**Background**

We are a service company that inspects and maintains outdoor sites, and we build our own field equipment. Our crews carry instruments by hand over grass, gravel and mud. We need a battery-powered, four-wheel outdoor robot platform that takes them there under radio control. The instruments change from job to job. We will build 20 platforms a year.

**Goals**

- Carry 50 kg (500 N) on top. Payload frames fasten with M6 screws, anywhere along at least 250 mm of length, without drilling.
- Supply the payload with 24 V at 3 A and a CAN bus, so that its computer can drive the platform.
- Reach at least 1.1 m/s, and turn round on a path 1.2 m wide.
- Climb a 20° grass slope fully loaded, and stay parked on it with the power off.
- Work for three hours on mixed ground.
- Show red warning lights to all sides, above a payload 200 mm tall.
- Let a person beside the machine stop it, and lock its supply off for service.
- Roll freely under tow when the battery is flat.

**Constraints**

- It must fit a van bay 900 mm long, 750 mm wide and 800 mm high, lights included.
- Ground clearance: at least 100 mm.
- Mass without payload: at most 70 kg.
- One person lifts the end with the controls to swing the empty machine round in the van. That end must take 300 N upward, and the controls need protection from knocks.
- Supply: 48 V, to suit our chargers, with 1,700 W drawn at full drive.
- Protection: IP54 to IEC 60529, with unused sockets capped.
- Crews service it with hand tools. A wheel or a complete drive must be replaceable without cutting or welding.

**Design reasoning**

**What the ground asks of each wheel**

I size for the brief's limit: 70 kg plus 50 kg, or 1,177 N on the ground. The 1.2 m path decides the steering. Steered wheels need linkages and room to swing, and still don't turn on the spot. Four fixed wheels, driven faster on one side than on the other, do. The price is scrubbing, so I keep the wheelbase (450 mm) shorter than the track (566 mm).

With a side friction of 0.7 on turf, a spin must overcome 0.7 × 1,177 N × 0.225 m = 185 N m. Shared by four wheels at 283 mm from the middle, that is 164 N each, or 26 N m at a tyre radius of 158 mm. Rolling resistance of a tenth of the weight adds 5, which makes 31 N m. If the machine rocks onto two diagonal wheels, each needs 61 N m. The 20° slope takes less: (403 + 111) N × 0.158 m / 4 = 20 N m.

**Four drives in a low tub**

One motor a side with chains would save two motors, but brings tensioners and greased chains into the dry body. I give each wheel its own gearmotor, so all four drives are alike.

A motor in line with its axle doesn't fit. From the gearbox face to the centreline there are 196 mm, and motor, brake and encoder take 137. That leaves 59 mm for a 32:1 gearbox. A right-angle planetary gearbox turns the motor lengthwise and leaves 52 mm between motor and battery. A self-locking worm would park the machine by itself, but could not be towed.

Each 48 V, 400 W motor gives 1.27 N m. Through 32:1 at 85% that is 34 N m rated, and about 60 at the driver's 18 A peak. At 2,500 rpm the wheel turns at 78 rpm, or 1.3 m/s. A spring-applied 1 N m brake on the motor's tail holds 32 N m at the wheel; parking on 20° needs 403 N × 0.158 m / 4 = 16. For towing, 24 V from outside at a wall socket opens all four brakes, even with the controller dead.

**Keeping side loads out of the gearbox**

On two wheels each carries 589 N, and 412 N sideways at the ground. The gearbox shaft shouldn't see that. The axle therefore runs in two sealed 6005 bearings, 50 mm between centres, and the gearbox drives it through a spline. The outer bearing takes (589 × 67 + 412 × 158) / 50 = 2.1 kN, against a static rating of about 6.5 kN. At the 20 mm hub seat the C45 axle bends with 66 N m, a nominal 84 MPa, or about 107 where keyway and thread hole weaken it. The seat's shoulder is sharp, which roughly doubles the 84.

One turned 6061 housing holds bearings, seal and gearbox pilot on one axis. Its flange bears on a 4 mm doubler inside the wall. Up to 102 N m tips it, and reverses as the machine turns. Left to the 2 mm wall, that would work at the doubler's weld, so a 1.5 mm rib across the floor ties each opposite pair of doublers together.

**A tub that is welded, and a lid that carries**

At 20 a year, moulds and dies are out. Floor and walls are 2 mm S235, laser-cut, folded, welded and powder-coated. This asks for straight bends, flat seats for gaskets and tool access from above. The sloped ends keep the body short at the top, and tilt the isolator toward the user.

A grid of tapped holes in the deck would take payloads, but each hole would be a leak. I use two slotted 30 × 30 rails instead, 570 mm apart. Their screws pass through the deck outside the gasket. The 4 mm 5052 deck overhangs its screw line by 77 mm to the rails: 250 N × 77 mm over 480 mm of plate gives 15 MPa, or 30 if one rail carries everything. Four welded angles keep it flat on its foam.

Two 200 mm uprights and a crossbar of the same profile carry the beacons. At the rear, a 22 × 1.5 mm steel tube meets walls and posts, but it lies below the controls, and a narrow object at their height would pass over it. A removable guard therefore stands on its brackets: a second such tube as high as the isolator, above a 10 mm rod and two 8 mm posts. This upper tube is the lifting bar. With 300 N in the middle of a 440 mm span either tube sees 33 N m, or 71 MPa.

**Supply, heat and cables**

Rolling at 118 N and 1.3 m/s takes about 150 W at the ground, or 220 W from the pack. Brakes, lights and control add 60, and turning brings my estimate to 300 W. A 30 Ah pack with 13 cells in series holds 1,404 Wh. Full drive at 1,700 W draws 35 A, so I fit a 40 A fuse and 6 mm² battery leads. Near empty, the drivers hold the current below the fuse's rating.

The pack feeds a padlockable isolator, then a contactor, then two dual motor drivers. The stop button opens the contactor, blocks the drivers and lets the brakes close. Each driver sits on an aluminium cooler that reaches through the wall. At 3% loss it sheds less than 5 W on mean duty and 26 W at full drive. With 0.021 m² outside and 10 W/m²K, 5 W means a rise of 24 K, but 26 W held for long would mean 124 K. Full drive is for minutes, which the controller's software has yet to enforce: when a driver reports 65 °C, it must stop the machine on its brakes, before the coolers can burn a hand that brushes them. Less current alone could let it roll back down a slope. On mean duty this limit leaves room up to about 40 °C in the air. A filtered fan moves air through the tub.

Motors, brakes, drivers, gearboxes, tyres, split rims, beacons and switches are bought. No cable crosses a moving joint. Motor and encoder leads go straight to the drivers, and most leads to the controller run in holders along the walls. Leads to the control panel hang in loops, so that, with the guard off, it can lie on the bumper while still wired.

**Building it and getting back in**

The tub is welded and coated first. Coolers and drivers follow. Each drive is built on the bench, passed through its wall from inside and held by four M8 bolts from outside. Then come electronics, bumper, wheels, battery, end panels, the guard on its four M6 screws and, last, the deck with its gantry.

One central M8 screw releases a wheel with its hub, and the housing bolts lie behind it. Eight M5 screws and two plugs, or three once the gantry has stop buttons, free the deck, which opens everything else.

**Check against the brief**

- Payload 50 kg: met on strength, with 15 to 30 MPa in the deck, which yields at 160; stiffness to be tested.
- M6 fixing: met, 293 mm of clear top slot behind the uprights.
- 24 V, 3 A and CAN: met once a fuse is changed, at a capped socket in the right wall. The converter's 6 A less 2.2 for the machine leaves 3.8, but the socket's 3 A fuse has no margin and must become 4 A. That 72 W comes on top of my 300.
- Radio control: receiver and antenna are in the model; the transmitter is to be chosen and the range tested.
- Speed: met, 1.3 m/s.
- Turning: met on four wheels, the corners sweep a circle of 1.02 m. Fully loaded on two, it is missed: the torque falls just short, as shown below.
- Slope: met on torque, 20 N m against 34, and 16 against the brakes' 32. On two wheels it climbs with 41, under the 60 peak; parked, gearbox losses leave 0.85 N m for each 1 N m brake. With all weight centred it tips at 20° only if the common centre of gravity lies above 618 mm; with the payload centred on the clear slots, 94 mm further back, the limit falls to about 510 mm. Grip on wet grass is to be tested.
- Three hours: met by estimate, to be tested. With the payload's full 72 W it is 1,404 / 372 = 3.8 hours, which leaves room for error in my 300 W. A 20 Ah pack would be 43 mm lower, but give only 936 / 372 = 2.5 hours.
- Lights: met, the lenses begin 252 mm above the rails.
- Stop: missed for a person beside the wheels. The latching button has a 40 mm mushroom head, which a palm strikes where a flat 19 mm one would need a finger, but it sits at the rear only. One more must go on the front of each gantry upright, clear of the wheels, all wired in series. Their housings, a fourth wall socket and the way of their cables have to be worked out, as two cables already fill the right upright's outer slot.
- Lock-off: partly met. The isolator takes a padlock, but the charging inlet stays connected to the pack with the isolator off, so its contacts are touch-proof. This stays open until a second pole in the isolator cuts the inlet's lead too.
- Towing: the brakes open, given a 24 V, 1.6 A source, which has yet to be chosen and supplied. Gearboxes and motors still turn with the wheels, so their drag is to be tested.
- Van bay: met, 805 × 658 × 727 mm.
- Clearance: 115 mm under the floor drains, on tyres without load. Whether they sag less than 15 mm under 120 kg isn't shown and must be measured.
- Mass: my piece-by-piece sum is about 66 kg, 11 more than I had budgeted but still under 70; to be weighed.
- Lift 300 N: met, with 71 MPa in the tube, which yields at 235, and 150 N × 94 mm = 14 N m on each bracket's three M6 screws, or 33 N m on one bracket if the lift is at the tube's end: about 1 kN on a screw that stands 5. Lifted by the guard, each of its sides puts 150 N × 33 mm = 5 N m on two M6 screws. At 70 kg, with its weight in the middle, the machine needs 687 N × 225 / 629 = 246 N.
- Protection of the controls: met against walls, posts and edges, which meet the bumper or the guard 65 mm behind the panel. The guard's openings before the controls are 132 mm wide and 139 mm high, so that a palm still strikes the stop button and a hand reaches every other control, the isolator also from above. The end of an object smaller than that still gets in; against it the controls need collars, which have to be worked out.
- 48 V: met. Whether the client's chargers suit must be asked: the pack needs 54.6 V, at most 7.5 A through the inlet's 10 A fuse, and a plug that bridges the inlet's pilot contacts. 1,700 W: to be measured.
- IP54: to be tested.
- Service: met, wheels and drives unbolt. A drive leaves through the top, after deck, battery and battery tray, with the leads above it moved aside.

Without suspension the machine can rock onto two wheels. At the full 120 kg a spin then needs 61 N m against a 60 N m peak; at 116 kg it needs 59. The driver may have to roll on before turning. The 18 A limit must rise toward the 20 A that the driver channels allow: 60 × 20 / 18 = 67 N m, or 71 if the gearbox runs at 90% instead of my 85, against its limit of 70. So it is to be set by the torque measured at a wheel, once the motor's maker allows the current, and the spin is to be tested.

The design below doesn't have the gantry's stop buttons, the isolator's second pole, the controls' collars or the payload's 4 A fuse yet, and they hold up its release; the motors' current limit can wait until the first test drive.

design.py (build123d, millimetres) builds the pieces and their assembly, and ends with product, the parts list, where each made piece names the folder of its shop programs. Its other words: bodies: what moves as one, the first standing still; joins: how the copies of a body hold; joints: a tree, each at 0 in the pose drawn; holds_by: the pair that keeps a setting, or hand, or load; couples: gears, screws, belts and cables; rolls: how it runs on the floor; cables: drawn only; order: each copy with the way it comes from, and how far; show: about six seconds of the product at work; along: threaded on before the wire is fixed; carries: the load of its use; yearly: how many are made in a year; spec: the ratings, loads, sizes and flows of such a product; drives: what moves each axis; tools: tool points with their payload; unit: two parts of one bought reducer or screw. Part 1 of 4:

FILE: design.py
"""Four-wheel skid-steer outdoor robot platform. x points to its right, y forward, z up; the control panel is at the rear."""

import functools
import math

from build123d import *


# ---- Wheel axes
WHEELBASE = 450
TRACK = 566
TYRE_D, TYRE_W = 316, 92  # 3.50-6 tractor tyre
AXLE_Y, AXLE_Z = WHEELBASE / 2, TYRE_D / 2

# ---- Tub
BODY_L, BODY_W = 700, 440
SHEET = 2  # floor, walls, end panels, battery tray; every bend's inside radius is one thickness
THIN = 1.5  # headers, crossmembers and floor ribs
PLATE = 4  # doublers and bumper brackets
WALL_X = BODY_W / 2
INSIDE_X = WALL_X - SHEET
FLOOR_Z = 118
CHIN_Z, CHIN_ANGLE = 187, 50  # the undercut below each end panel
LIP_TOP = 206  # the floor pan's lip behind each end panel
FLANGE_W = 24  # the walls' inward flanges
OPENING_X = WALL_X - FLANGE_W
HEADER_W, HEADER_DROP = 26, 14
CROSS_FROM, CROSS_H, CROSS_TOP = 180, 18, 220  # the crossmembers begin clear of the headers, so that a straight driver reaches their screws
REAR_CROSS_W, FRONT_CROSS_W = 70, 100
DOUBLER_L, DOUBLER_H, DOUBLER_CORNER = 120, 70, 14
FLOOR_RIB_WAIST, FLOOR_RIB_TIP, FLOOR_RIB_BLEND, SEAM_ROOM, LIMBER_D = 35, 10, 30, 5, 16
DRAIN_HOLE, DRAIN_PITCH = 10, (340, 548)  # one-way drains in the floor's corners
SEAL_GAP, GASKET_T, GASKET_W = 2, 3, 22  # covers bear on the rivet nuts' heads and squeeze the soft foam by a third
RIVET_HOLE, RIVET_HEAD, RIVET_L, RIVET_THREAD = 7.1, 12, 16, (-5.5, -14)  # closed-end M5 rivet nuts
CLEARANCE = {3: 3.4, 4: 4.5, 5: 5.5, 6: 6.6, 8: 9}
CLINCH = {3: (4.2, 6.3, 1.5), 4: (5.4, 7.9, 2), 5: (6.4, 8.7, 2), 6: (8.7, 11, 4)}  # hole, body, height
BLIND_NUT = {5: (10, 7), 6: (13, 8)}  # the closed clinch nuts in the walls: height, depth of thread
BOLT_SEAL, BOLT_SEAL_T, SEALED_HOLE = (8.7, 10.6, 14), 1, 8.4  # M8 bonded seal: lip, ring's bore, outside; the hole is smaller than the lip
FLANGE_BOLT = (8, 20, 13, 8.1, 18, 1.2)  # DIN 6921: thread, length, flats, head, flange, its edge
STANDOFF = {3: (4.2, 10), 4: (7.1, 12)}  # hole, length

# ---- End panels and deck
PANEL_Y, PANEL_FOOT, KNEE_Z = BODY_L / 2, 189, 298
SLOPE, SLOPE_L = 33, 125
CONTROL_PANEL_X = WALL_X - 1  # its foot goes in between the bumper's brackets, with room for both coats
COVER_SCREW_X = 208
UPRIGHT_SCREWS_Z, SLOPE_SCREWS = (208, 279), (21, 109)
FRONT_SLOPE_L, FRONT_SLOPE_SCREWS = 126.5, (21, 45)  # the front panel's screws lie clear of the deck's overhang, and the deck holds its top edge down
DECK_W, DECK_T, DECK_TOP = 600, 4, 371
DECK_REAR, DECK_FRONT = 244, 330  # the front corners are clipped at 45 degrees from the rails' ends
DECK_SCREWS_Y = (-210, -70, 70, 210)
DECK_RIB_L, DECK_RIBS_Y = 2 * OPENING_X - 8, (-180, -70, 70, 180)
TUB_Y = PANEL_Y - SHEET - SEAL_GAP
TUB_TOP = DECK_TOP - DECK_T - SEAL_GAP
KNEE_SHIFT = (SHEET + SEAL_GAP) * math.tan(math.radians(45 - SLOPE / 2))
TUB_KNEE = KNEE_Z - KNEE_SHIFT
TUB_SLOPE_L = (TUB_TOP - TUB_KNEE) / math.sin(math.radians(SLOPE))
TUB_TOP_Y = TUB_Y - TUB_SLOPE_L * math.cos(math.radians(SLOPE))
FLOOR_Y = TUB_Y - (CHIN_Z - FLOOR_Z) / math.tan(math.radians(CHIN_ANGLE))

# ---- Controls: (x, z) on the upright face, (x, distance up the slope) on the sloped one
BUTTONS = [(x, z) for x in (-175, -130) for z in (272, 230)]  # the first is the stop button
BUTTON_HOLE, STOP_HOLE = 19.4, 22.4
WASHER_T, WASHER_GAP = 0.6, 0.5  # the rubber seal under each control, free and squeezed
FAN_Z, FAN_SIDE, FAN_DEPTH, FAN_PITCH, FAN_OPENING, FAN_FLANGE, FAN_HOLE = 252, 80, 25, 71.5, 73, 4, 4.3
FAN_MAT_D, FAN_MAT_T, FAN_FILTER_T = 76, 5, 9  # splash filter behind the fan
GUARD_WIRE, GUARD_RINGS, GUARD_RISE = 1.6, (8, 15, 22, 29, 36), 4.5
METER_AT, METER_BEZEL, METER_CUTOUT, METER_DEPTH = (143, 263), (58, 32), (53, 27), 20
INLET_AT, INLET_HOLE, INLET_PITCH, INLET_DEPTH = (143, 226), 22, 40, 22
ISOLATOR_AT, ISOLATOR_PLATE, ISOLATOR_PITCH, ISOLATOR_HOLE = (116, 49), 64, 36, 12
ISOLATOR_BODY, ISOLATOR_DEPTH = 48, 52
VENT_L, VENT_H, VENT_SLOTS, VENT_SLOT = 110, 56, 11, 5  # filtered inlet in the front panel
FILTER_T, FILTER_PITCH, FILTER_EAR = 6, 132, 4

# ---- Bumper
BUMPER_D, BUMPER_WALL, BUMPER_L = 22, 1.5, 584
BUMPER_Y, BUMPER_Z = -404, 173
BUMPER_NOSE, BUMPER_TOP, BUMPER_BOTTOM = -422, 191, 130
BUMPER_ROOT = -294
BUMPER_SCREWS = [(-323, 180), (-304, 180), (-304, 157)]
PLUG_HEAD, PLUG_DEPTH = 2, 10
FENCE_Z, FENCE_ROD_Z, FENCE_ROD, FENCE_POST, FENCE_POST_X = 352, 197, 10, 8, 80  # the controls' guard: a bar as high as the isolator, a rod below it and two posts between them
FENCE_SCREWS = [(-371, 152), (-371, 180)]  # driven from between the brackets, where no wheel is in the way

# ---- Gantry, of 30 x 30 slot 8 profile
PROFILE, SLOT_W, SLOT_LIP, SLOT_ROOM, SLOT_DEPTH, PROFILE_BORE = 30, 8.2, 2.1, 16.5, 9, 6.8
RAIL_L, UPRIGHT_L, CAP_T = 480, 200, 4
RAIL_X = (DECK_W - PROFILE) / 2
RAIL_TOP = DECK_TOP + PROFILE
RAIL_SCREWS_Y = (-225, -75, 75, 225)
GANTRY_Y = 96
CROSSBAR_Z = RAIL_TOP + UPRIGHT_L + PROFILE / 2
CORNER_LEG, CORNER_W, CORNER_HOLE, FOOT_T, ANGLE_T = 28, 28, 17, 4, 3
BEACON_X, BEACON_D, BEACON_Z, BEACON_BASE, BEACON_H = 271, 70, CROSSBAR_Z + 1, 36, 110
BEACON_PLATE = (68, 32, 5)
BEACON_EAR, BEACON_EAR_H, BEACON_EAR_PITCH, BEACON_EAR_DROP, BEACON_WEB = 8, 14, 52, 8, 4
BEACON_PLATE_PITCH, BEACON_PITCH = 24, 44
BEACON_STANDOFF = 44.5
BEACON_Y = GANTRY_Y - PROFILE / 2 - BEACON_STANDOFF
ANTENNA_X, ANTENNA, ANTENNA_PITCH, ANTENNA_FOOT = 190, (64, 22, 16), 82, 3  # on the crossbar's front

# ---- Sockets in the right wall
OUTLETS_Y = {"beacons": 20, "payload": -15, "brake release": -50}  # M12 to IEC 61076-2-101, panel thread M16
OUTLET_Z, OUTLET_HOLE = 335, 16.2
OUTLET_FLANGE, OUTLET_TAIL, OUTLET_REACH, OUTLET_PLUG_L = 4, 19, 8.5, 55
COAX_Y, COAX_D, COAX_PITCH, COAX_HOLE = GANTRY_Y + 2.2, 6.35, 25.4 / 36, 6.5  # RP-SMA bulkhead, thread 1/4-36
COAX_OUT, COAX_TAIL, COAX_REACH, COAX_PLUG_L = 11, 14, 4, 20

# ---- Side coolers
COOLER_L, COOLER_H, COOLER_T, COOLER_Z = 128, 106, 5, 203
COOLER_PITCH = (110, 86)
RIB_W, RIB_PITCH = 24, 46
RIB_BLOCKS = [(26, 49, 19), (-17, 21, 16)]  # from, to (above the cooler's middle), height; without draft
COOLER_PAD, PAD_H, DRIVER_PITCH = (90, 68), 8, (72, 54)  # the driver's seat, which reaches through the wall
COOLER_GASKET_T, COOLER_GAP, COOLER_STOP_D = 1.2, 1, 10  # the rubber is squeezed by a sixth, down to four washers that lie in it

# ---- Axle unit, along the axle and outward from the wall's face
AXLE_D, LAND_D, SEAT_D = 25, 30, 20  # under the bearings, the seal and the hub
BEARING_OD, BEARING_W, BEARING_SPAN, INNER_RING_D = 47, 12, 50, 32  # 6005-2RS
SEAL_OD, SEAL_W = 40, 7
INNER_BEARING = -10
OUTER_BEARING = INNER_BEARING + BEARING_SPAN
SHOULDER = OUTER_BEARING + BEARING_W
HOUSING_FLANGE_D, HOUSING_FLATS, HOUSING_FLANGE_T, HOUSING_PITCH = 108, 72, 18, (76, 50)
HOUSING_SEAT = -SHEET - PLATE  # the flange lies on the doubler, inside the tub
HOUSING_FROM, HOUSING_TO = HOUSING_SEAT - HOUSING_FLANGE_T, SHOULDER + 1 + SEAL_W
BARREL_D, WALL_BORE, DOUBLER_BORE = 55, 55.4, 62
ORING_CORD, ORING_GAP = 2.5, 1.9  # round the barrel, in the doubler's bore; a step on the housing squeezes it on the wall by a quarter
BORE_CLIP, AXLE_CLIP = (49.5, 1.85, 1.75), (23.9, 1.3, 1.2)  # DIN 472 and DIN 471: groove diameter, groove width, ring
HUB_FROM, HUB_L, HUB_D, HUB_FLANGE_D, HUB_FLANGE_T = HOUSING_TO + 1, 28, 36, 88, 6
HUB_TO = HUB_FROM + HUB_L
HUB_KEY = (6, 25, 3.5, 2.8)  # DIN 6885: width, length, depth in the shaft, depth in the hub
AXLE_FROM, AXLE_THREAD, AXLE_DRILL = -16, 19, 25
SPLINE_D, SPLINE_BORE, SPLINE_TEETH, SPLINE_L, SPLINE_DRILL = 16, 14.4, 18, 24, 30  # DIN 5480 N 16 x 0.8 x 18, for the gearbox's shaft
END_WASHER_D, END_WASHER_T, END_SLEEVE_D = 30, 3, 12
SLIP = 0.02  # play of a hub on its shaft

# ---- Wheel
WHEEL_MID = TRACK / 2 - WALL_X
BEAD_D, RIM_D, RIM_T, RIM_HALF = 152, 180, 2, 31
RIM_BORE, RIM_PCD, RIM_CLAMP_PCD, VALVE_AT = 64, 76, 126, 10
LUGS, LUG_H = 13, 11
LUG_END = [(115, -20), (160, -20), (160, 39), (130, TYRE_W / 2), (116, TYRE_W / 2), (115, 40)]  # radius, across
SIDE_RIDGE, SIDE_RIB = (115, 45, 2.4), [(116, 40), (134, 34), (137, 39.5), (126, 45), (116, TYRE_W / 2)]  # the ring on each sidewall, and the rib between two lugs
LUG_PLAN, LUG_DRAFT = [(52, 6), (36, 6, 15), (3, 40, 7), (-10, 29, 7), (32, -6, 28), (52, -6)], 10  # across, along the tread, rounding
TREAD_TURN = (5.5, 12.5, 14, 8)  # where the lugs of each tyre stand
DISC_BACK = HUB_TO + END_WASHER_T
DISC_STEPS = [(77, 2.5), (67, 5.5), (67, 6.3), (50, 9.5), (50, 10.3), (33, 12.5), (33, 13.3), (10, 14)]  # radius, thickness
DISC_FLOOR = 3

# ---- Gearmotor
RATIO, MOTOR_RPM = 32, 2500  # the drivers hold the motors to this speed
FRAME, FRAME_PILOT, FRAME_PCD, FRAME_T = 60, 50, 70, 7  # the square flange of motor and gearbox alike
GEARBOX_FACE, GEARBOX_L, GEARBOX_NECK, GEARBOX_SHAFT_L = HOUSING_FROM, 104, 58, 30
GEARBOX_THREAD, GEARBOX_DRILL = 11, 14  # M5 in the housing
MOTOR_AXIS = GEARBOX_FACE - GEARBOX_L + FRAME / 2
MOTOR_L, MOTOR_SHAFT, TAIL_SHAFT, MOTOR_PLUG_END = 94, 14, 8, 48
BRAKE_D, BRAKE_L, BRAKE_PCD, ENCODER_L, ENCODER_LUG = 56, 29, 48, 14, 3

# ---- Battery and electrics
BATTERY = (80, 300, 138)
PAD_T, PAD_GAP, TRAY_L, TRAY_LIP = 3, 2, 356, 18  # the pads under and over the pack are squeezed by a third
STRAP_W, STRAP_X, STUD_Y = 18, 16, 167
TRAY_Z = FLOOR_Z + SHEET
BATTERY_Z = TRAY_Z + SHEET + PAD_GAP
BATTERY_TOP = BATTERY_Z + BATTERY[2]
DRIVER = (124, 66, 4, 22)  # length, width, base plate, cover
DUMP_X, DUMP, DUMP_PITCH, DUMP_FOOT = 182, (40, 130, 20), 150, 2  # a braking resistor on the floor below each driver
ROW_Y = -CROSS_FROM - 19  # the power parts stand in one row on the rear crossmember
DIN_X, DIN_L, DIN_PITCH = -124, 140, 128
RESISTOR_X, RESISTOR, RESISTOR_FOOT, RESISTOR_LUG = -28, (14, 27, 15), 2, 21
RESISTOR_HOLES = [(-9.9, -9.15), (9.9, 9.15)]
RESISTOR_SCREWS = [(RESISTOR_X - y, x) for x, y in RESISTOR_HOLES]
CONTACTOR_X, CONTACTOR_PITCH, CONTACTOR_H = 32, 54, 55
FUSE_X, FUSE_PITCH, CHARGE_X, CHARGE_PITCH = 104, 62, 167, 36
POWER_SCREWS = [(x + s * pitch / 2, 0) for x, pitch in ((DIN_X, DIN_PITCH), (CONTACTOR_X, CONTACTOR_PITCH), (FUSE_X, FUSE_PITCH), (CHARGE_X, CHARGE_PITCH)) for s in (-1, 1)]
SHELF, SHELF_T, SHELF_Y, SHELF_PITCH = (380, FRONT_CROSS_W), 3, CROSS_FROM + FRONT_CROSS_W / 2, (350, 80)  # the electronics plate
SHELF_Z = CROSS_TOP - THIN + STANDOFF[4][1]
SHELF_TOP = SHELF_Z + SHELF_T
BOARD, BOARD_PITCH, BOARD_X = (180, 96, 1.6), (170, 86), -25
BOARD_Z = SHELF_Z + STANDOFF[3][1]
CONVERTER_AT, CONVERTER, CONVERTER_PITCH = (120, 8), (74, 52, 32), 64
RECEIVER_AT, RECEIVER, RECEIVER_PITCH = (-145, 8), (26, 47, 15), 60
SHELF_SCREWS = [(x, y + s * pitch / 2) for (x, y), pitch in ((CONVERTER_AT, CONVERTER_PITCH), (RECEIVER_AT, RECEIVER_PITCH)) for s in (-1, 1)]
SOCKET_X, SOCKET_Y = 82, -38  # the keyed sockets stand along the controller's short edges and its rear edge
SOCKETS = {name: (x, SOCKET_Y) for name, x in {
    "front left brake": -74, "left driver": -61, "rear left brake": -48, "buttons": -30, "fan": -12, "contactor": 12, "charger": 25,
    "beacons": 37, "rear right brake": 48, "right driver": 61, "front right brake": 74}.items()}
SOCKETS.update({"receiver": (-SOCKET_X, 24), "brake release": (SOCKET_X, -20), "payload": (SOCKET_X, 0), "24 V": (SOCKET_X, 22)})
LANE_X, LANE_Z, LANE_PITCH, LANES, CLIPS_Y = 210, 290, 4.5, 8, (-145, -90, 140)  # cables lie one above the other along each wall

UP = (Align.CENTER, Align.CENTER, Align.MIN)
DOWN = (Align.CENTER, Align.CENTER, Align.MAX)


def corners(length, width):
    return [(a * length / 2, b * width / 2) for a in (-1, 1) for b in (-1, 1)]


def ring_of(diameter, count, first=0):
    return [(diameter / 2 * math.cos(a), diameter / 2 * math.sin(a)) for a in (math.radians(first + 360 * k / count) for k in range(count))]


def beside(points, distance):
    """The corners of the line that runs at a distance to the left of this one."""
    points = [Vector(*p) for p in points]
    normals = [(b - a).normalized().rotate(Axis.Z, 90) for a, b in zip(points, points[1:])]
    moved = [p + (m + n) * (distance / (1 + m.dot(n))) for p, m, n in zip(points, normals[:1] + normals, normals + normals[-1:])]
    return [(p.X, p.Y) for p in moved]


def outline(points):
    """A flat face through corners (u, v) or (u, v, radius)."""
    with BuildSketch(mode=Mode.PRIVATE) as flat:
        with BuildLine():
            Polyline(*[p[:2] for p in points], close=True)
        make_face()
        for u, v, radius in (p for p in points if len(p) == 3):
            fillet(flat.vertices().sort_by_distance((u, v, 0))[0], radius)
    return flat.sketch


def folded(points, thickness):
    """The section of a folded sheet, which lies to the left of the line (to the right, if the thickness is negative)."""
    back, inner = beside(points, thickness), abs(thickness)
    one, other = [points[0]], [back[0]]
    for a, b, c, behind in zip(points, points[1:], points[2:], back[1:]):
        outside = ((b[0] - a[0]) * (c[1] - b[1]) - (b[1] - a[1]) * (c[0] - b[0])) * thickness > 0
        one.append((*b, inner * (2 if outside else 1)))
        other.append((*behind, inner * (1 if outside else 2)))
    return outline(one + [points[-1], back[-1]] + other[::-1])


def turned(points):
    """A solid of revolution about z through corners (radius, z)."""
    section = outline(points)
    with BuildPart(mode=Mode.PRIVATE) as solid:
        with BuildSketch(Plane.XZ):
            add(section)
        revolve(axis=Axis.Z)
    return solid.part


def both_ends(half):
    """A line from its rear half, mirrored about the middle."""
    return half + [(-u, v) for u, v in half[::-1]]


def up_slope(y, z, length):
    return y + length * math.cos(math.radians(SLOPE)), z + length * math.sin(math.radians(SLOPE))


# The outer faces of the rear panel; the front panel's are the same, turned about z
UPRIGHT_FACE = Plane.XZ.offset(PANEL_Y)
SLOPED_FACE = Plane((0, -PANEL_Y, KNEE_Z), x_dir=(1, 0, 0), z_dir=(0, -math.sin(math.radians(SLOPE)), math.cos(math.radians(SLOPE))))
ENDS = [Location(), Rot(0, 0, 180)]
PANEL_SCREWS, FRONT_SCREWS = (
    [face.location * Pos(s * COVER_SCREW_X, v) for face, rows in ((UPRIGHT_FACE, UPRIGHT_SCREWS_Z), (SLOPED_FACE, sloped)) for s in (-1, 1) for v in rows]
    for sloped in (SLOPE_SCREWS, FRONT_SLOPE_SCREWS))
END_SCREWS = PANEL_SCREWS + [ENDS[1] * at for at in FRONT_SCREWS]
DECK_SCREWS = [Pos(s * COVER_SCREW_X, y, DECK_TOP) for s in (-1, 1) for y in DECK_SCREWS_Y]
RIVET_NUTS = [at * Pos(0, 0, -SHEET - SEAL_GAP) for at in END_SCREWS] + [at * Pos(0, 0, -DECK_T - SEAL_GAP) for at in DECK_SCREWS]
STUDS, DUMP_STUDS, DRAINS = corners(2 * STRAP_X, 2 * STUD_Y), corners(2 * DUMP_X, DUMP_PITCH), corners(*DRAIN_PITCH)
HOUSING_BOLTS, FRAME_SCREWS = corners(*HOUSING_PITCH), ring_of(FRAME_PCD, 4, 45)
SHELF_POSTS = corners(*SHELF_PITCH)
BOARD_HOLES = corners(*BOARD_PITCH) + [(0, s * BOARD_PITCH[1] / 2) for s in (-1, 1)]
BOARD_POSTS = [(BOARD_X + x, y) for x, y in BOARD_HOLES]


# ======== Tub, covers and gaskets ========

def side_wall():
    """The right wall, with five flanges that carry the deck and the end panels."""
    # The reliefs between the flanges are welded shut and ground flush in the tub; they are drawn open, as folded
    edge = both_ends([(-TUB_Y, CHIN_Z), (-TUB_Y, TUB_KNEE), (-TUB_TOP_Y, TUB_TOP)])
    root = beside(edge, -2 * SHEET)
    chin = (TUB_Y - 2 * SHEET, CHIN_Z - 2 * SHEET * math.tan(math.radians(CHIN_ANGLE)))
    web = outline(root[1:-1] + [chin, (FLOOR_Y, FLOOR_Z), (-FLOOR_Y, FLOOR_Z), (-chin[0], chin[1])])
    flange = folded([(WALL_X, 1), (WALL_X, -2 * SHEET), (OPENING_X, -2 * SHEET)], -SHEET)
    with BuildPart() as wall:
        with BuildSketch(Plane.YZ.offset(INSIDE_X)):
            add(web)
            with Locations((-AXLE_Y, AXLE_Z), (AXLE_Y, AXLE_Z)):
                add(axle_holes(WALL_BORE, SEALED_HOLE), mode=Mode.SUBTRACT)
            with Locations((0, COOLER_Z)):
                RectangleRounded(COOLER_PAD[0] + 1, COOLER_PAD[1] + 1, 5, mode=Mode.SUBTRACT)
                with Locations(*corners(*COOLER_PITCH)):
                    Circle(CLINCH[5][0] / 2, mode=Mode.SUBTRACT)
            with Locations(*BUMPER_SCREWS):
                Circle(CLINCH[6][0] / 2, mode=Mode.SUBTRACT)
        extrude(amount=SHEET, dir=(1, 0, 0))
        for a, b in zip(root, root[1:]):
            run = Vector(0, *b) - Vector(0, *a)
            with BuildSketch(Plane(Vector(0, *a), x_dir=(1, 0, 0), z_dir=run).offset(0.5)):
                add(flange)
            extrude(amount=run.length - 1, dir=run.normalized())
        with Locations(*[at for at in RIVET_NUTS if at.position.X > 0]):
            Cylinder(RIVET_HOLE / 2, 3 * SHEET, mode=Mode.SUBTRACT)
    return wall.part


def axle_holes(bore, bolt):
    """For the housing's barrel and its four bolts"""
    with BuildSketch(mode=Mode.PRIVATE) as holes:
        Circle(bore / 2)
        with Locations(*HOUSING_BOLTS):
            Circle(bolt / 2)
    return holes.sketch


def make_left_wall():
    right = side_wall()
    with BuildPart() as wall:
        add(right)
        mirror(about=Plane.YZ, mode=Mode.REPLACE)
    return wall.part


def make_right_wall():
    plain = side_wall()
    with BuildPart() as wall:
        add(plain)
        with BuildSketch(Plane.YZ.offset(WALL_X)):
            with Locations(*[(y, OUTLET_Z) for y in OUTLETS_Y.values()]):
                Circle(OUTLET_HOLE / 2)
            with Locations((COAX_Y, OUTLET_Z)):
                Circle(COAX_HOLE / 2)
        extrude(amount=-SHEET, mode=Mode.SUBTRACT)
    return wall.part


def make_floor_pan():
    section = folded(both_ends([(-TUB_Y, LIP_TOP), (-TUB_Y, CHIN_Z), (-FLOOR_Y, FLOOR_Z)]), SHEET)
    chin = Vector(0, TUB_Y - FLOOR_Y, CHIN_Z - FLOOR_Z)
    with BuildPart() as pan:
        with BuildSketch(Plane.YZ):
            add(section)
        extrude(amount=INSIDE_X, both=True)
        for e in (-1, 1):  # the lips stand between the walls' flanges
            foot = Plane((0, e * TUB_Y, CHIN_Z), x_dir=(1, 0, 0), z_dir=(0, e * chin.Y, chin.Z)).offset(-2 * SHEET * math.tan(math.radians(45 - CHIN_ANGLE / 2)))
            with Locations(*[foot.location * Pos(s * (OPENING_X + FLANGE_W / 2), 0) for s in (-1, 1)]):
                Box(FLANGE_W, 40, 30, align=UP, mode=Mode.SUBTRACT)
        with Locations(*[(x, y, FLOOR_Z) for x, y in STUDS + DUMP_STUDS]):  # clinch studs
            Cylinder(2.5, SHEET, align=UP, mode=Mode.SUBTRACT)
        with Locations(*[(x, y, FLOOR_Z) for x, y in DRAINS]):
            Cylinder(DRAIN_HOLE / 2, SHEET, align=UP, mode=Mode.SUBTRACT)
    return pan.part


def make_header():
    """Joins the walls at the top of a slope, and seats the gaskets of panel and deck"""
    inner = -TUB_TOP_Y + HEADER_W
    section = folded([up_slope(-TUB_TOP_Y, TUB_TOP, -HEADER_W), (-TUB_TOP_Y, TUB_TOP), (inner, TUB_TOP), (inner, TUB_TOP - HEADER_DROP)], -THIN)
    with BuildPart() as header:
        with BuildSketch(Plane.YZ):
            add(section)
        extrude(amount=OPENING_X, both=True)
    return header.part


def crossmember(width):
    """A channel from wall to wall above an axle"""
    section = folded(both_ends([(-width / 2, -CROSS_H), (-width / 2, 0)]), -THIN)
    with BuildPart(mode=Mode.PRIVATE) as channel:
        with BuildSketch(Plane.YZ):
            add(section)
        extrude(amount=INSIDE_X, both=True)
    return channel.part


REAR_CROSS_Y = -CROSS_FROM - REAR_CROSS_W / 2


def make_rear_crossmember():
    plain = crossmember(REAR_CROSS_W)
    with BuildPart() as channel:
        add(plain)
        with BuildSketch():
            with Locations((0, ROW_Y - REAR_CROSS_Y)):
                for holes, thread in ((POWER_SCREWS, 4), (RESISTOR_SCREWS, 3)):
                    with Locations(*holes):
                        Circle(CLINCH[thread][0] / 2)
        extrude(amount=-THIN, mode=Mode.SUBTRACT)
    return channel.part


def make_front_crossmember():
    plain = crossmember(FRONT_CROSS_W)
    with BuildPart() as channel:
        add(plain)
        with BuildSketch():
            with Locations(*SHELF_POSTS):
                Circle(STANDOFF[4][0] / 2)
            with GridLocations(110, 0, 3, 1):  # air for the electronics
                RectangleRounded(94, FRONT_CROSS_W - 32, 10)
        extrude(amount=-THIN, mode=Mode.SUBTRACT)
    return channel.part


def make_axle_doubler():
    holes = axle_holes(DOUBLER_BORE, CLEARANCE[8])
    with BuildPart() as doubler:
        with BuildSketch() as plan:
            Rectangle(DOUBLER_L, DOUBLER_H)
            fillet(plan.vertices(), DOUBLER_CORNER)
            add(holes, mode=Mode.SUBTRACT)
        extrude(amount=PLATE)
    return doubler.part


def make_floor_rib():
    """Ties two opposite doublers to the floor, so that the wheels' side forces don't bend the walls"""
    top, tip = AXLE_Z + DOUBLER_H / 2 - TRAY_Z, FLOOR_RIB_TIP - INSIDE_X
    half = [(tip + top - FLOOR_RIB_WAIST, FLOOR_RIB_WAIST), (tip, top), (-INSIDE_X, top), (-INSIDE_X, SEAM_ROOM), (SEAM_ROOM - INSIDE_X, 0)]
    with BuildPart() as rib:
        with BuildSketch() as plan:
            Polygon(*both_ends(half), align=None)
            fillet(plan.vertices().group_by(Axis.Y)[-2], FLOOR_RIB_BLEND)
            with GridLocations(DRAIN_PITCH[0], 0, 2, 1):  # water passes to the drains
                Circle(LIMBER_D / 2, mode=Mode.SUBTRACT)
        extrude(amount=THIN)
    return rib.part


def make_deck():
    half, clip = DECK_W / 2, DECK_FRONT - DECK_REAR
    plan = outline([(-half, -DECK_REAR, 2), (half, -DECK_REAR, 2), (half, DECK_REAR, 5), (half - clip, DECK_FRONT, 10), (clip - half, DECK_FRONT, 10), (-half, DECK_REAR, 5)])
    with BuildPart() as deck:
        with BuildSketch():
            add(plan)
            with Locations(*[(at.position.X, at.position.Y) for at in DECK_SCREWS]):
                Circle(CLEARANCE[5] / 2, mode=Mode.SUBTRACT)
            with Locations(*[(s * RAIL_X, y) for s in (-1, 1) for y in RAIL_SCREWS_Y]):
                Circle(CLEARANCE[6] / 2, mode=Mode.SUBTRACT)
        extrude(amount=DECK_T)
    return deck.part


ANGLE_SECTION = [(0, 0), (PROFILE, 0), (PROFILE, ANGLE_T), (ANGLE_T, ANGLE_T), (ANGLE_T, PROFILE), (0, PROFILE)]


def make_deck_rib():
    """Keeps the deck flat on its gasket under a load on the overhanging rails"""
    with BuildPart() as rib:
        with BuildSketch():
            Polygon(*ANGLE_SECTION, align=None)
        extrude(amount=DECK_RIB_L / 2, both=True)
    return rib.part


def end_panel(half, slope, screws):
    section = folded([(-PANEL_Y, PANEL_FOOT), (-PANEL_Y, KNEE_Z), up_slope(-PANEL_Y, KNEE_Z, slope)], -SHEET)
    with BuildPart() as panel:
        with BuildSketch(Plane.YZ):
            add(section)
        extrude(amount=half, both=True)
        with Locations(*screws):
            Cylinder(CLEARANCE[5] / 2, SHEET, align=DOWN, mode=Mode.SUBTRACT)
    return panel.part


def make_control_panel():
    plain = end_panel(CONTROL_PANEL_X, SLOPE_L, PANEL_SCREWS)
    with BuildPart() as panel:
        add(plain)
        with BuildSketch(UPRIGHT_FACE):
            with Locations(BUTTONS[0]):
                Circle(STOP_HOLE / 2)
            with Locations(*BUTTONS[1:]):
                Circle(BUTTON_HOLE / 2)
            with Locations((0, FAN_Z)):
                Circle(FAN_OPENING / 2)
                with Locations(*corners(FAN_PITCH, FAN_PITCH)):
                    Circle(CLEARANCE[4] / 2)
            with Locations(METER_AT):
                RectangleRounded(*METER_CUTOUT, 1)
            with Locations(INLET_AT):
                Circle(INLET_HOLE / 2)
                with GridLocations(INLET_PITCH, 0, 2, 1):
                    Circle(CLEARANCE[3] / 2)
        extrude(amount=-SHEET, mode=Mode.SUBTRACT)
        with BuildSketch(SLOPED_FACE):
            with Locations(ISOLATOR_AT):
                Circle(ISOLATOR_HOLE / 2)
                with Locations(*corners(ISOLATOR_PITCH, ISOLATOR_PITCH)):
                    Circle(CLEARANCE[4] / 2)
        extrude(amount=-SHEET, mode=Mode.SUBTRACT)
    return panel.part


def make_front_panel():
    plain = end_panel(WALL_X, FRONT_SLOPE_L, FRONT_SCREWS)
    with BuildPart() as panel:
        add(plain)
        with BuildSketch(UPRIGHT_FACE):  # air inlet
            with Locations((0, FAN_Z)):
                with GridLocations(VENT_L / VENT_SLOTS, 0, VENT_SLOTS, 1):
                    SlotOverall(VENT_H - 6, VENT_SLOT, rotation=90)
                with GridLocations(FILTER_PITCH, 0, 2, 1):
                    Circle(CLINCH[4][0] / 2)
        extrude(amount=-SHEET, mode=Mode.SUBTRACT)
    return panel.part


def make_deck_gasket():
    width, length = BODY_W - 2, 2 * (TUB_TOP_Y - 2)
    with BuildPart() as gasket:
        with BuildSketch():
            RectangleRounded(width, length, 3)
            RectangleRounded(width - 2 * GASKET_W, length - 2 * GASKET_W, 5, mode=Mode.SUBTRACT)
            with Locations(*[(at.position.X, at.position.Y) for at in DECK_SCREWS]):
                Circle(RIVET_HEAD / 2 + 0.5, mode=Mode.SUBTRACT)
        extrude(amount=GASKET_T)
    return gasket.part


def end_gasket(screws):
    """A foam frame, cut flat and laid round the knee by hand"""
    section = folded([(-TUB_Y, PANEL_FOOT + 1), (-TUB_Y, TUB_KNEE), up_slope(-TUB_Y, TUB_KNEE, SLOPE_L - 4)], GASKET_T)
    inner = WALL_X - 1 - GASKET_W
    with BuildPart() as gasket:
        with BuildSketch(Plane.YZ):
            add(section)
        extrude(amount=WALL_X - 1, both=True)
        with Locations(UPRIGHT_FACE.location * Pos(0, LIP_TOP)):
            Box(2 * inner, KNEE_Z - LIP_TOP, 20, align=(Align.CENTER, Align.MIN, Align.MAX), mode=Mode.SUBTRACT)
        with Locations(SLOPED_FACE):
            Box(2 * inner, SLOPE_L - GASKET_W, 20, align=(Align.CENTER, Align.MIN, Align.MAX), mode=Mode.SUBTRACT)
        with Locations(*screws):
            Cylinder(RIVET_HEAD / 2 + 0.5, 6, align=DOWN, mode=Mode.SUBTRACT)
    return gasket.part


def make_panel_gasket():
    return end_gasket(PANEL_SCREWS)


def make_front_gasket():
    return end_gasket(FRONT_SCREWS)


def make_filter_mat():
    with BuildPart() as mat:
        with BuildSketch():
            RectangleRounded(VENT_L, VENT_H, 3)
        extrude(amount=FILTER_T)
    return mat.part


def make_filter_holder():
    """A hood that presses the mat on the outside of the front panel; its louvres fall outward, and shed the rain"""
    room, wall, louvres = FILTER_T - 1.5, 2.5, 6
    with BuildPart() as holder:
        with BuildSketch():
            RectangleRounded(VENT_L + 2 * wall + 1, VENT_H + 2 * wall + 1, 5)
        extrude(amount=room + 8)
        with BuildSketch():
            SlotCenterToCenter(FILTER_PITCH, 14)
            with GridLocations(FILTER_PITCH, 0, 2, 1):
                Circle(CLEARANCE[4] / 2, mode=Mode.SUBTRACT)
        extrude(amount=FILTER_EAR)
        with BuildSketch():
            RectangleRounded(VENT_L + 1, VENT_H + 1, 3)
            with Locations((-VENT_L / 3, -VENT_H / 2), (VENT_L / 3, -VENT_H / 2)):
                Rectangle(12, 4 * wall)  # what the mat catches runs out here
        extrude(amount=room, mode=Mode.SUBTRACT)
        with BuildSketch(Plane.YZ):
            with Locations(*[(8 * (k - (louvres - 1) / 2) + 3, room) for k in range(louvres)]):
                Polygon((-2.5, 0), (2.5, 0), (-3.5, 8), (-8.5, 8), align=None)
        extrude(amount=VENT_L / 2 - 3, both=True, mode=Mode.SUBTRACT)
    return holder.part


# ======== Bumper ========

def make_bumper_tube():
    with BuildPart() as tube:
        with BuildSketch(Plane.YZ):
            Circle(BUMPER_D / 2)
            Circle(BUMPER_D / 2 - BUMPER_WALL, mode=Mode.SUBTRACT)
        extrude(amount=BUMPER_L / 2, both=True)
    return tube.part


def make_bumper_bracket():
    plan = outline([(BUMPER_ROOT, BUMPER_TOP, 5), (BUMPER_NOSE, BUMPER_TOP, 19), (BUMPER_NOSE, BUMPER_BOTTOM, 40), (BUMPER_ROOT, BUMPER_BOTTOM, 5)])
    with BuildPart() as bracket:
        with BuildSketch():
            add(plan)
            with Locations((BUMPER_Y, BUMPER_Z)):
                Circle(BUMPER_D / 2 + 0.2, mode=Mode.SUBTRACT)
            with Locations(*FENCE_SCREWS):
                Circle(CLINCH[6][0] / 2, mode=Mode.SUBTRACT)
            with Locations(*BUMPER_SCREWS):
                Circle(CLEARANCE[6] / 2, mode=Mode.SUBTRACT)
        extrude(amount=PLATE)
    return bracket.part


PLUG_R = BUMPER_D / 2 - BUMPER_WALL - 0.2  # bonded in the tube
PLUG_PROFILE = [(PLUG_R - 0.5, -PLUG_DEPTH), (PLUG_R, 0.5 - PLUG_DEPTH), (PLUG_R, 0), (BUMPER_D / 2, 0), (BUMPER_D / 2, PLUG_HEAD - 1), (BUMPER_D / 2 - 1, PLUG_HEAD)]


def make_bumper_plug():
    with BuildPart() as plug:
        with BuildSketch(Plane.XZ):
            Polygon((0, -PLUG_DEPTH), *PLUG_PROFILE, (0, PLUG_HEAD), align=None)
        revolve(axis=Axis.Z)
    return plug.part


def make_guard_side():
    """Stands inside a bumper bracket, and reaches over the bumper tube"""
    plan = outline([(-388, 142, 5), (-355, 142, 5), (-355, 200, 8), (-390, 235, 8), (-390, 368, 8), (-418, 368, 8), (-418, 189, 4), (-388, 189, 3)])
    with BuildPart() as side:
        with BuildSketch():
            add(plan)
            with Locations(*FENCE_SCREWS):
                Circle(CLEARANCE[6] / 2, mode=Mode.SUBTRACT)
            with Locations((BUMPER_Y, FENCE_Z - 5)):
                Circle(4, mode=Mode.SUBTRACT)  # vents and drains the bar
        extrude(amount=PLATE)
    return side.part


def make_guard_bar():
    """The bar to lift by"""
    with BuildPart() as bar:
        with BuildSketch(Plane.YZ):
            Circle(BUMPER_D / 2)
            Circle(BUMPER_D / 2 - BUMPER_WALL, mode=Mode.SUBTRACT)
        extrude(amount=WALL_X - PLATE, both=True)
    return bar.part


def make_guard_rod():
    with BuildPart() as rod:
        with BuildSketch(Plane.YZ):
            Circle(FENCE_ROD / 2)
        extrude(amount=WALL_X - PLATE, both=True)
    return rod.part


def make_guard_post():
    """Its ends are hollowed to fit the rod and the bar"""
    length = FENCE_Z - FENCE_ROD_Z
    with BuildPart() as post:
        Cylinder(FENCE_POST / 2, length, align=UP)
        for z, diameter in ((0, FENCE_ROD), (length, BUMPER_D)):
            with Locations(Location((0, 0, z), (0, 90, 0))):
                Cylinder(diameter / 2, 2 * BUMPER_D, mode=Mode.SUBTRACT)
    return post.part


# ======== Rails, gantry and beacon mounts ========

@functools.cache
def profile_section():
    """30 x 30 profile with four 8 mm T-slots."""
    half, floor = PROFILE / 2, PROFILE / 2 - SLOT_DEPTH
    slot = outline(both_ends([(-SLOT_W / 2, half + 1), (-SLOT_W / 2, half - SLOT_LIP), (-SLOT_ROOM / 2, half - SLOT_LIP), (-SLOT_ROOM / 2, SLOT_ROOM / 2 + 2), (2 - floor, floor)]))
    with BuildSketch(mode=Mode.PRIVATE) as section:
        Rectangle(PROFILE, PROFILE)
        with PolarLocations(0, 4):
            add(slot, mode=Mode.SUBTRACT)
        fillet([v for v in section.vertices() if abs(v.X * v.Y) > (half - 1) ** 2], 2)
        fillet([v for v in section.vertices() if min(abs(v.X), abs(v.Y)) < half - 3], 0.5)
        Circle(PROFILE_BORE / 2, mode=Mode.SUBTRACT)
        with Locations(*corners(PROFILE - 7, PROFILE - 7)):
            Circle(1.7, mode=Mode.SUBTRACT)
    return section.sketch


def profile_bar(length):
    section = profile_section()
    with BuildPart() as bar:
        with BuildSketch():
            add(section)
        extrude(amount=length / 2, both=True)
    return bar.part


def make_rail():
    return profile_bar(RAIL_L)


def make_upright():
    return profile_bar(UPRIGHT_L)


def make_crossbar():
    return profile_bar(DECK_W)


def make_top_angle():
    with BuildPart() as angle:
        with BuildSketch():
            Polygon(*ANGLE_SECTION, align=None)
        extrude(amount=CORNER_W / 2, both=True)
        with Locations(Location((CORNER_HOLE, 0, 0), (90, 0, 0)), Location((0, CORNER_HOLE, 0), (0, 90, 0))):
            Cylinder(CLEARANCE[6] / 2, 2 * ANGLE_T, mode=Mode.SUBTRACT)
    return angle.part


EAR_Y = BEACON_Z - BEACON_EAR_DROP - CROSSBAR_Z  # the ear screws, from the crossbar's slot


def make_beacon_plate():
    with BuildPart() as plate:
        with BuildSketch():
            RectangleRounded(*BEACON_PLATE[:2], 3)
            with GridLocations(BEACON_PLATE_PITCH, 0, 2, 1):
                Circle(CLEARANCE[6] / 2, mode=Mode.SUBTRACT)
            with Locations((-BEACON_EAR_PITCH / 2, EAR_Y), (BEACON_EAR_PITCH / 2, EAR_Y)):
                Circle(2, mode=Mode.SUBTRACT)  # tapped M4
        extrude(amount=BEACON_PLATE[2])
    return plate.part


def make_beacon_bracket():
    """A shelf with a conical underside; its origin is the middle of the beacon's seat."""
    back, drop = BEACON_STANDOFF - BEACON_PLATE[2], BEACON_EAR_DROP
    with BuildPart() as bracket:
        with BuildSketch(Plane.XZ):
            Polygon((0, 0), (BEACON_D / 2, 0), (BEACON_D / 2, -1.5), (BEACON_D / 2 - 13, -drop - 1), (0, -drop - 1), align=None)
        revolve(axis=Axis.Z)
        with BuildSketch(Plane.XZ):
            Polygon(*both_ends([(-BEACON_EAR_PITCH / 2, 0), (-BEACON_EAR_PITCH / 2 + 8, -drop - 1)]), align=None)
        extrude(amount=back, dir=(0, 1, 0))
        with BuildSketch(Plane.XZ.offset(-back)):
            with Locations((0, -drop)):
                SlotCenterToCenter(BEACON_EAR_PITCH, BEACON_EAR_H)
        extrude(amount=BEACON_EAR)
        with BuildSketch(Plane.XZ.offset(-back)):  # the web that rises from the ears to the crossbar's top edge
            Polygon(*both_ends([(1 - (BEACON_EAR_PITCH + BEACON_EAR_H) / 2, -drop), (-BEACON_EAR_PITCH / 2, CROSSBAR_Z + PROFILE / 2 - BEACON_Z)])[::-1], align=None)
        extrude(amount=BEACON_WEB)
        ears = [(s * BEACON_EAR_PITCH / 2, -drop) for s in (-1, 1)]
        with BuildSketch(Plane.XZ.offset(BEACON_EAR - back)):  # room for the ear screws and their key
            with Locations(*ears):
                Circle(4.5)
        extrude(amount=BEACON_D + 5, mode=Mode.SUBTRACT)
        with BuildSketch(Plane.XZ.offset(-back)):
            with Locations(*ears):
                Circle(CLEARANCE[4] / 2)
        extrude(amount=BEACON_EAR, mode=Mode.SUBTRACT)
        with BuildSketch(Plane.XZ.offset(-back)):  # the heads of the plate's screws
            with Locations(*[(s * BEACON_PLATE_PITCH / 2, CROSSBAR_Z - BEACON_Z) for s in (-1, 1)]):
                Circle(6)
        extrude(amount=4, mode=Mode.SUBTRACT)
        with Locations((0, -BEACON_PITCH / 2), (0, BEACON_PITCH / 2)):
            Cylinder(CLEARANCE[4] / 2, 2 * drop, align=DOWN, mode=Mode.SUBTRACT)
            with Locations((0, 0, -4)):
                Cylinder(4.5, drop, align=DOWN, mode=Mode.SUBTRACT)
    return bracket.part


# ======== Side coolers ========

DRIVER_THREAD, DRIVER_DRILL = 7, 9.5


def make_cooler():
    """Leads the driver's heat through the wall. z points outward from the gasket's face."""
    with BuildPart() as cooler:
        with BuildSketch():
            RectangleRounded(COOLER_L, COOLER_H, 6)
            with Locations(*corners(*COOLER_PITCH)):
                Circle(CLEARANCE[5] / 2, mode=Mode.SUBTRACT)
        extrude(amount=COOLER_T)
        for low, high, height in RIB_BLOCKS:
            with BuildSketch(Plane.XY.offset(COOLER_T)):
                with Locations((-RIB_PITCH / 2, (low + high) / 2), (RIB_PITCH / 2, (low + high) / 2)):
                    RectangleRounded(RIB_W, high - low, 2)
            extrude(amount=height)
        with BuildSketch():
            RectangleRounded(*COOLER_PAD, 5)
        extrude(amount=-PAD_H)
        with Locations(*[(x, y, -PAD_H) for x, y in corners(*DRIVER_PITCH)]):  # tapped M3
            Cylinder(1.5, DRIVER_THREAD, align=UP, mode=Mode.SUBTRACT)
            Cylinder(1.25, DRIVER_DRILL, align=UP, mode=Mode.SUBTRACT)
    return cooler.part


def make_cooler_gasket():
    with BuildPart() as gasket:
        with BuildSketch():
            RectangleRounded(COOLER_L, COOLER_H, 6)
            RectangleRounded(COOLER_PAD[0] + 1, COOLER_PAD[1] + 1, 5, mode=Mode.SUBTRACT)
            with Locations(*corners(*COOLER_PITCH)):
                Circle(COOLER_STOP_D / 2, mode=Mode.SUBTRACT)
        extrude(amount=COOLER_GASKET_T)
    return gasket.part


# ======== Axle unit and wheel: z runs along the axle, outward from the wall's face ========

STEP_R, STEP_Z = DOUBLER_BORE / 2 - 0.25, -SHEET - ORING_GAP
HOUSING_OUTSIDE = [
    (HOUSING_FLANGE_D / 2 - 1, HOUSING_FROM), (HOUSING_FLANGE_D / 2, HOUSING_FROM + 1), (HOUSING_FLANGE_D / 2, HOUSING_SEAT), (STEP_R, HOUSING_SEAT), (STEP_R, STEP_Z),
    (BARREL_D / 2, STEP_Z), (BARREL_D / 2, HOUSING_TO - 2), (BARREL_D / 2 - 1, HOUSING_TO)]
PILOT_FLOOR = HOUSING_FROM + 4
HOUSING_BORE = [  # 50 H7 for the gearbox's pilot, 47 H7 for both bearings, 40 H8 for the seal
    (FRAME_PILOT / 2 + 0.5, HOUSING_FROM), (FRAME_PILOT / 2, HOUSING_FROM + 0.5), (FRAME_PILOT / 2, PILOT_FLOOR), (BEARING_OD / 2 + 0.5, PILOT_FLOOR), (BEARING_OD / 2, PILOT_FLOOR + 1),
    (BEARING_OD / 2, SHOULDER), (SEAL_OD / 2, SHOULDER), (SEAL_OD / 2, HOUSING_TO - 0.8), (SEAL_OD / 2 + 0.3, HOUSING_TO)]


def make_bearing_housing():
    """Carries the axle, and centres the gearbox on it"""
    with BuildPart() as housing:
        with BuildSketch(Plane.XZ):
            Polygon(*HOUSING_OUTSIDE, *HOUSING_BORE[::-1], align=None)
            with Locations((0, INNER_BEARING)):
                Rectangle(BORE_CLIP[0] / 2, BORE_CLIP[1], align=(Align.MIN, Align.MAX), mode=Mode.SUBTRACT)
        revolve(axis=Axis.Z)
        Box(2 * HOUSING_FLANGE_D, HOUSING_FLATS, 4 * HOUSING_TO, mode=Mode.INTERSECT)
        with Locations((0, 0, HOUSING_FROM)):
            with Locations(*HOUSING_BOLTS):
                Cylinder(4, HOUSING_FLANGE_T, align=UP, mode=Mode.SUBTRACT)  # tapped M8
            with Locations(*FRAME_SCREWS):
                Cylinder(2.5, GEARBOX_THREAD, align=UP, mode=Mode.SUBTRACT)  # tapped M5
                Cylinder(2.1, GEARBOX_DRILL, align=UP, mode=Mode.SUBTRACT)
    return housing.part


JOURNAL_D = AXLE_D + 0.01  # k6
AXLE_END = HUB_TO - 0.5  # short of the hub, so that the end washer clamps the hub
SEAT_R = (SEAT_D - SLIP) / 2
AXLE_PROFILE = [
    (JOURNAL_D / 2 - 0.5, AXLE_FROM), (JOURNAL_D / 2, AXLE_FROM + 1), (JOURNAL_D / 2, SHOULDER), (LAND_D / 2 - 0.5, SHOULDER), (LAND_D / 2, SHOULDER + 1), (LAND_D / 2, HUB_FROM),
    (SEAT_R, HUB_FROM), (SEAT_R, AXLE_END - 0.5), (SEAT_R - 0.5, AXLE_END)]
SPLINE_MOUTH = [(SPLINE_D / 2 + 0.3, AXLE_FROM), (SPLINE_BORE / 2, AXLE_FROM + 1.1)]
HUB_KEY_Z = (HUB_FROM + AXLE_END) / 2


def spline(root, tip, play=0):
    """The corners of a splined section."""
    # The flanks are involutes of 30 degrees; they are drawn straight
    pitch, lean = (SPLINE_D + SPLINE_BORE) / 4, math.tan(math.radians(30))
    half = [(r, (math.pi * pitch / SPLINE_TEETH / 2 - play + (pitch - r) * lean) / r) for r in (root / 2, tip / 2)]
    tooth = [(r, -a) for r, a in half] + half[::-1]
    return [(r * math.cos(a + k * math.tau / SPLINE_TEETH), r * math.sin(a + k * math.tau / SPLINE_TEETH)) for k in range(SPLINE_TEETH) for r, a in tooth]


SPLINE_SOCKET = spline(SPLINE_BORE - 0.1, SPLINE_D)


def key_seat(key, shaft, z):
    """The floor of a keyway on the +y side of a shaft."""
    return Plane((0, shaft / 2 - key[2], z), x_dir=(0, 0, 1), z_dir=(0, 1, 0))


def make_axle():
    with BuildPart() as axle:
        with BuildSketch(Plane.XZ):
            Polygon((0, AXLE_FROM + SPLINE_DRILL), (SPLINE_BORE / 2, AXLE_FROM + SPLINE_DRILL), *SPLINE_MOUTH[::-1], *AXLE_PROFILE, (0, AXLE_END), align=None)
            with Locations((AXLE_CLIP[0] / 2, INNER_BEARING)):
                Rectangle(2, AXLE_CLIP[1], align=(Align.MIN, Align.MAX), mode=Mode.SUBTRACT)
        revolve(axis=Axis.Z)
        with BuildSketch(Plane.XY.offset(AXLE_FROM)):
            Polygon(*SPLINE_SOCKET, align=None)
        extrude(amount=SPLINE_L, mode=Mode.SUBTRACT)
        with BuildSketch(key_seat(HUB_KEY, SEAT_D, HUB_KEY_Z)):
            SlotOverall(HUB_KEY[1], HUB_KEY[0])
        extrude(amount=HUB_KEY[0], mode=Mode.SUBTRACT)
        with Locations((0, 0, AXLE_END)):
            Cylinder(4, AXLE_THREAD, align=DOWN, mode=Mode.SUBTRACT)  # tapped M8
            Cylinder(3.4, AXLE_DRILL, align=DOWN, mode=Mode.SUBTRACT)
    return axle.part


SPACER_L = BEARING_SPAN - BEARING_W
INNER_SPACER, OUTER_SPACER = (30, AXLE_D + 0.2), (BEARING_OD - 0.2, 41)  # outside, bore


def sleeve(diameter, bore, length):
    """Outside and bore of a plain sleeve with broken edges."""
    return ([(diameter / 2 - 0.5, 0), (diameter / 2, 0.5), (diameter / 2, length - 0.5), (diameter / 2 - 0.5, length)],
            [(bore / 2 + 0.5, 0), (bore / 2, 0.5), (bore / 2, length - 0.5), (bore / 2 + 0.5, length)])


def bearing_spacer(diameters):
    outside, bore = sleeve(*diameters, SPACER_L)
    with BuildPart() as spacer:
        with BuildSketch(Plane.XZ):
            Polygon(*outside, *bore[::-1], align=None)
        revolve(axis=Axis.Z)
    return spacer.part


def make_inner_spacer():
    return bearing_spacer(INNER_SPACER)


def make_outer_spacer():
    return bearing_spacer(OUTER_SPACER)


HUB_FACE = WHEEL_MID + RIM_T  # the rim bears here
HUB_OUTSIDE = [
    (RIM_BORE / 2 - 0.6, HUB_FROM), (RIM_BORE / 2 - 0.1, HUB_FROM + 0.5), (RIM_BORE / 2 - 0.1, HUB_FACE), (HUB_FLANGE_D / 2, HUB_FACE),
    (HUB_FLANGE_D / 2, HUB_FACE + HUB_FLANGE_T), (HUB_D / 2 + 2, HUB_FACE + HUB_FLANGE_T), (HUB_D / 2, HUB_FACE + HUB_FLANGE_T + 2),
    (HUB_D / 2, HUB_TO - 1), (HUB_D / 2 - 1, HUB_TO)]
HUB_BORE = [(SEAT_D / 2 + 0.5, HUB_FROM), (SEAT_D / 2, HUB_FROM + 0.5), (SEAT_D / 2, HUB_TO - 0.5), (SEAT_D / 2 + 0.5, HUB_TO)]
RIM_BOLTS, RIM_CLAMPS = ring_of(RIM_PCD, 4, 45), ring_of(RIM_CLAMP_PCD, 6, 30)

def make_wheel_hub():
    with BuildPart() as hub:
        with BuildSketch(Plane.XZ):
            Polygon(*HUB_OUTSIDE, *HUB_BORE[::-1], align=None)
        revolve(axis=Axis.Z)
        Box(HUB_KEY[0], SEAT_D / 2 + HUB_KEY[3], HUB_TO, align=(Align.CENTER, Align.MIN, Align.MIN), mode=Mode.SUBTRACT)
        with Locations(*[(x, y, HUB_FACE) for x, y in RIM_BOLTS]):
            Cylinder(3, HUB_FLANGE_T, align=UP, mode=Mode.SUBTRACT)  # tapped M6
    return hub.part


END_WASHER_L = END_WASHER_T + DISC_FLOOR
END_WASHER_PROFILE = [
    (END_WASHER_D / 2, 0), (END_WASHER_D / 2, END_WASHER_T - 0.5), (END_WASHER_D / 2 - 0.5, END_WASHER_T), (END_SLEEVE_D / 2, END_WASHER_T),
    (END_SLEEVE_D / 2, END_WASHER_L - 0.3), (END_SLEEVE_D / 2 - 0.3, END_WASHER_L)]
END_WASHER_BORE, DISC_BORE = 8.4, END_SLEEVE_D + 0.2


def make_end_washer():
    """Its sleeve carries the axle screw's force past the plastic disc"""
    with BuildPart() as washer:
        with BuildSketch(Plane.XZ):
            Polygon((END_WASHER_BORE / 2, 0), *END_WASHER_PROFILE, (END_WASHER_BORE / 2, END_WASHER_L), align=None)
        revolve(axis=Axis.Z)
    return washer.part


def make_centre_disc():
    recess = DISC_STEPS[-1][0]
    with BuildPart() as disc:
        with BuildSketch(Plane.XZ):
            Polygon((DISC_BORE / 2, 0), (DISC_STEPS[0][0], 0), *DISC_STEPS, (recess, DISC_FLOOR), (DISC_BORE / 2, DISC_FLOOR), align=None)
        revolve(axis=Axis.Z)
    return disc.part


# ======== Battery mount and electronics ========

def make_battery_tray():
    half = BATTERY[0] / 2 + 0.5 + SHEET
    section = folded(both_ends([(-half, TRAY_LIP), (-half, 0)]), SHEET)
    with BuildPart() as tray:
        with BuildSketch(Plane.XZ):
            add(section)
        extrude(amount=TRAY_L / 2, both=True)
        with Locations(*STUDS):
            Cylinder(CLEARANCE[5] / 2, SHEET, align=UP, mode=Mode.SUBTRACT)
    return tray.part


STRAP_INSIDE = BATTERY_TOP + PAD_GAP


def make_battery_strap():
    leg, foot = BATTERY[1] / 2 + 0.5, TRAY_Z + SHEET
    section = folded(both_ends([(-TRAY_L / 2, foot), (-leg, foot), (-leg, STRAP_INSIDE)]), SHEET)
    with BuildPart() as strap:
        with BuildSketch(Plane.YZ):
            add(section)
        extrude(amount=STRAP_W / 2, both=True)
        with Locations((0, -STUD_Y, foot), (0, STUD_Y, foot)):
            Cylinder(CLEARANCE[5] / 2, SHEET, align=UP, mode=Mode.SUBTRACT)
    return strap.part


def make_battery_pad():
    with BuildPart() as pad:
        with BuildSketch():
            RectangleRounded(STRAP_W, BATTERY[1] - 10, 3)
        extrude(amount=PAD_T)
    return pad.part


def make_electronics_plate():
    with BuildPart() as plate:
        with BuildSketch():
            RectangleRounded(*SHELF, 6)
            for places, diameter in ((SHELF_POSTS, CLEARANCE[4]), (BOARD_POSTS, STANDOFF[3][0]), (SHELF_SCREWS, CLINCH[4][0])):
                with Locations(*places):
                    Circle(diameter / 2, mode=Mode.SUBTRACT)
            with Locations((BOARD_X, 0)):
                RectangleRounded(BOARD_PITCH[0] - 30, BOARD_PITCH[1] - 26, 10, mode=Mode.SUBTRACT)  # air under the board
        extrude(amount=SHELF_T)
    return plate.part


def make_controller_board():
    with BuildPart() as board:
        with BuildSketch():
            Rectangle(*BOARD[:2])
            with Locations(*BOARD_HOLES):
                Circle(1.6, mode=Mode.SUBTRACT)
        extrude(amount=BOARD[2])
    return board.part


# ======== Bought: wheel ========

RIM_LINE = [(RIM_BORE / 2, 0), (BEAD_D / 2 - 5, 0), (BEAD_D / 2, 5), (BEAD_D / 2, RIM_HALF - 7), (BEAD_D / 2 + 3, RIM_HALF - 4), (RIM_D / 2, RIM_HALF)]
BEAD_TOE = VALVE_AT + 5
TYRE_INSIDE = [(BEAD_D / 2, BEAD_TOE), (85, 19), (95, 29), (108, 38), (122, 39), (133, 32), (139, 16), (141, 0)]


def make_rim_half():
    section = folded(RIM_LINE, RIM_T)
    with BuildPart() as rim:
        with BuildSketch(Plane.XZ):
            add(section)
        revolve(axis=Axis.Z)
        with Locations(*RIM_BOLTS, *RIM_CLAMPS):
            Cylinder(CLEARANCE[6] / 2, RIM_T, align=UP, mode=Mode.SUBTRACT)
        with Locations(Location((BEAD_D / 2, 0, VALVE_AT), (0, 90, 0))):
            Cylinder(4, 12, mode=Mode.SUBTRACT)
    return rim.part


def air_room(inset):
    """The ring of air in the tyre, less a wall of that thickness."""
    half = [(r + inset, z) for r, z in TYRE_INSIDE[:1]] + beside(TYRE_INSIDE, -inset)[1:-1] + [(TYRE_INSIDE[-1][0] - inset, 0)]
    line = half + [(r, -z) for r, z in half[-2::-1]]
    with BuildPart(mode=Mode.PRIVATE) as room:
        with BuildSketch(Plane.XZ):
            with BuildLine():
                Spline(*line)
                Line(line[-1], line[0])
            make_face()
        revolve(axis=Axis.Z)
    return room.part


def tread_lug(side):
    """A curved bar from one shoulder to just past the crown, with leaning flanks and a pocket in its end."""
    crown, lean = TYRE_D / 2, 6
    plan = outline([(s - crown * math.radians(lean), side * w, *rounding) for w, s, *rounding in LUG_PLAN[::side]])
    end = outline([(r, side * z) for r, z in LUG_END[::side]])
    top = Plane.YZ.rotated((0, 0, lean)).offset(crown + 1)
    with BuildPart(mode=Mode.PRIVATE) as lug:
        with BuildSketch(top):
            add(plan)
        extrude(amount=40, dir=-top.z_dir)
        draft([face for face in lug.faces() if abs(face.normal_at().dot(top.z_dir)) < 0.5], top, LUG_DRAFT)
        Sphere(crown, rotation=(0, 0, 180), mode=Mode.INTERSECT)
        with BuildSketch(Plane.XZ):
            add(end)
        extrude(amount=60, both=True, mode=Mode.INTERSECT)
        with Locations(Location((145, 0.5, side * 42.5), (0, side * 13, 0))):
            Box(9, 7, 3, mode=Mode.SUBTRACT)
    return lug.part
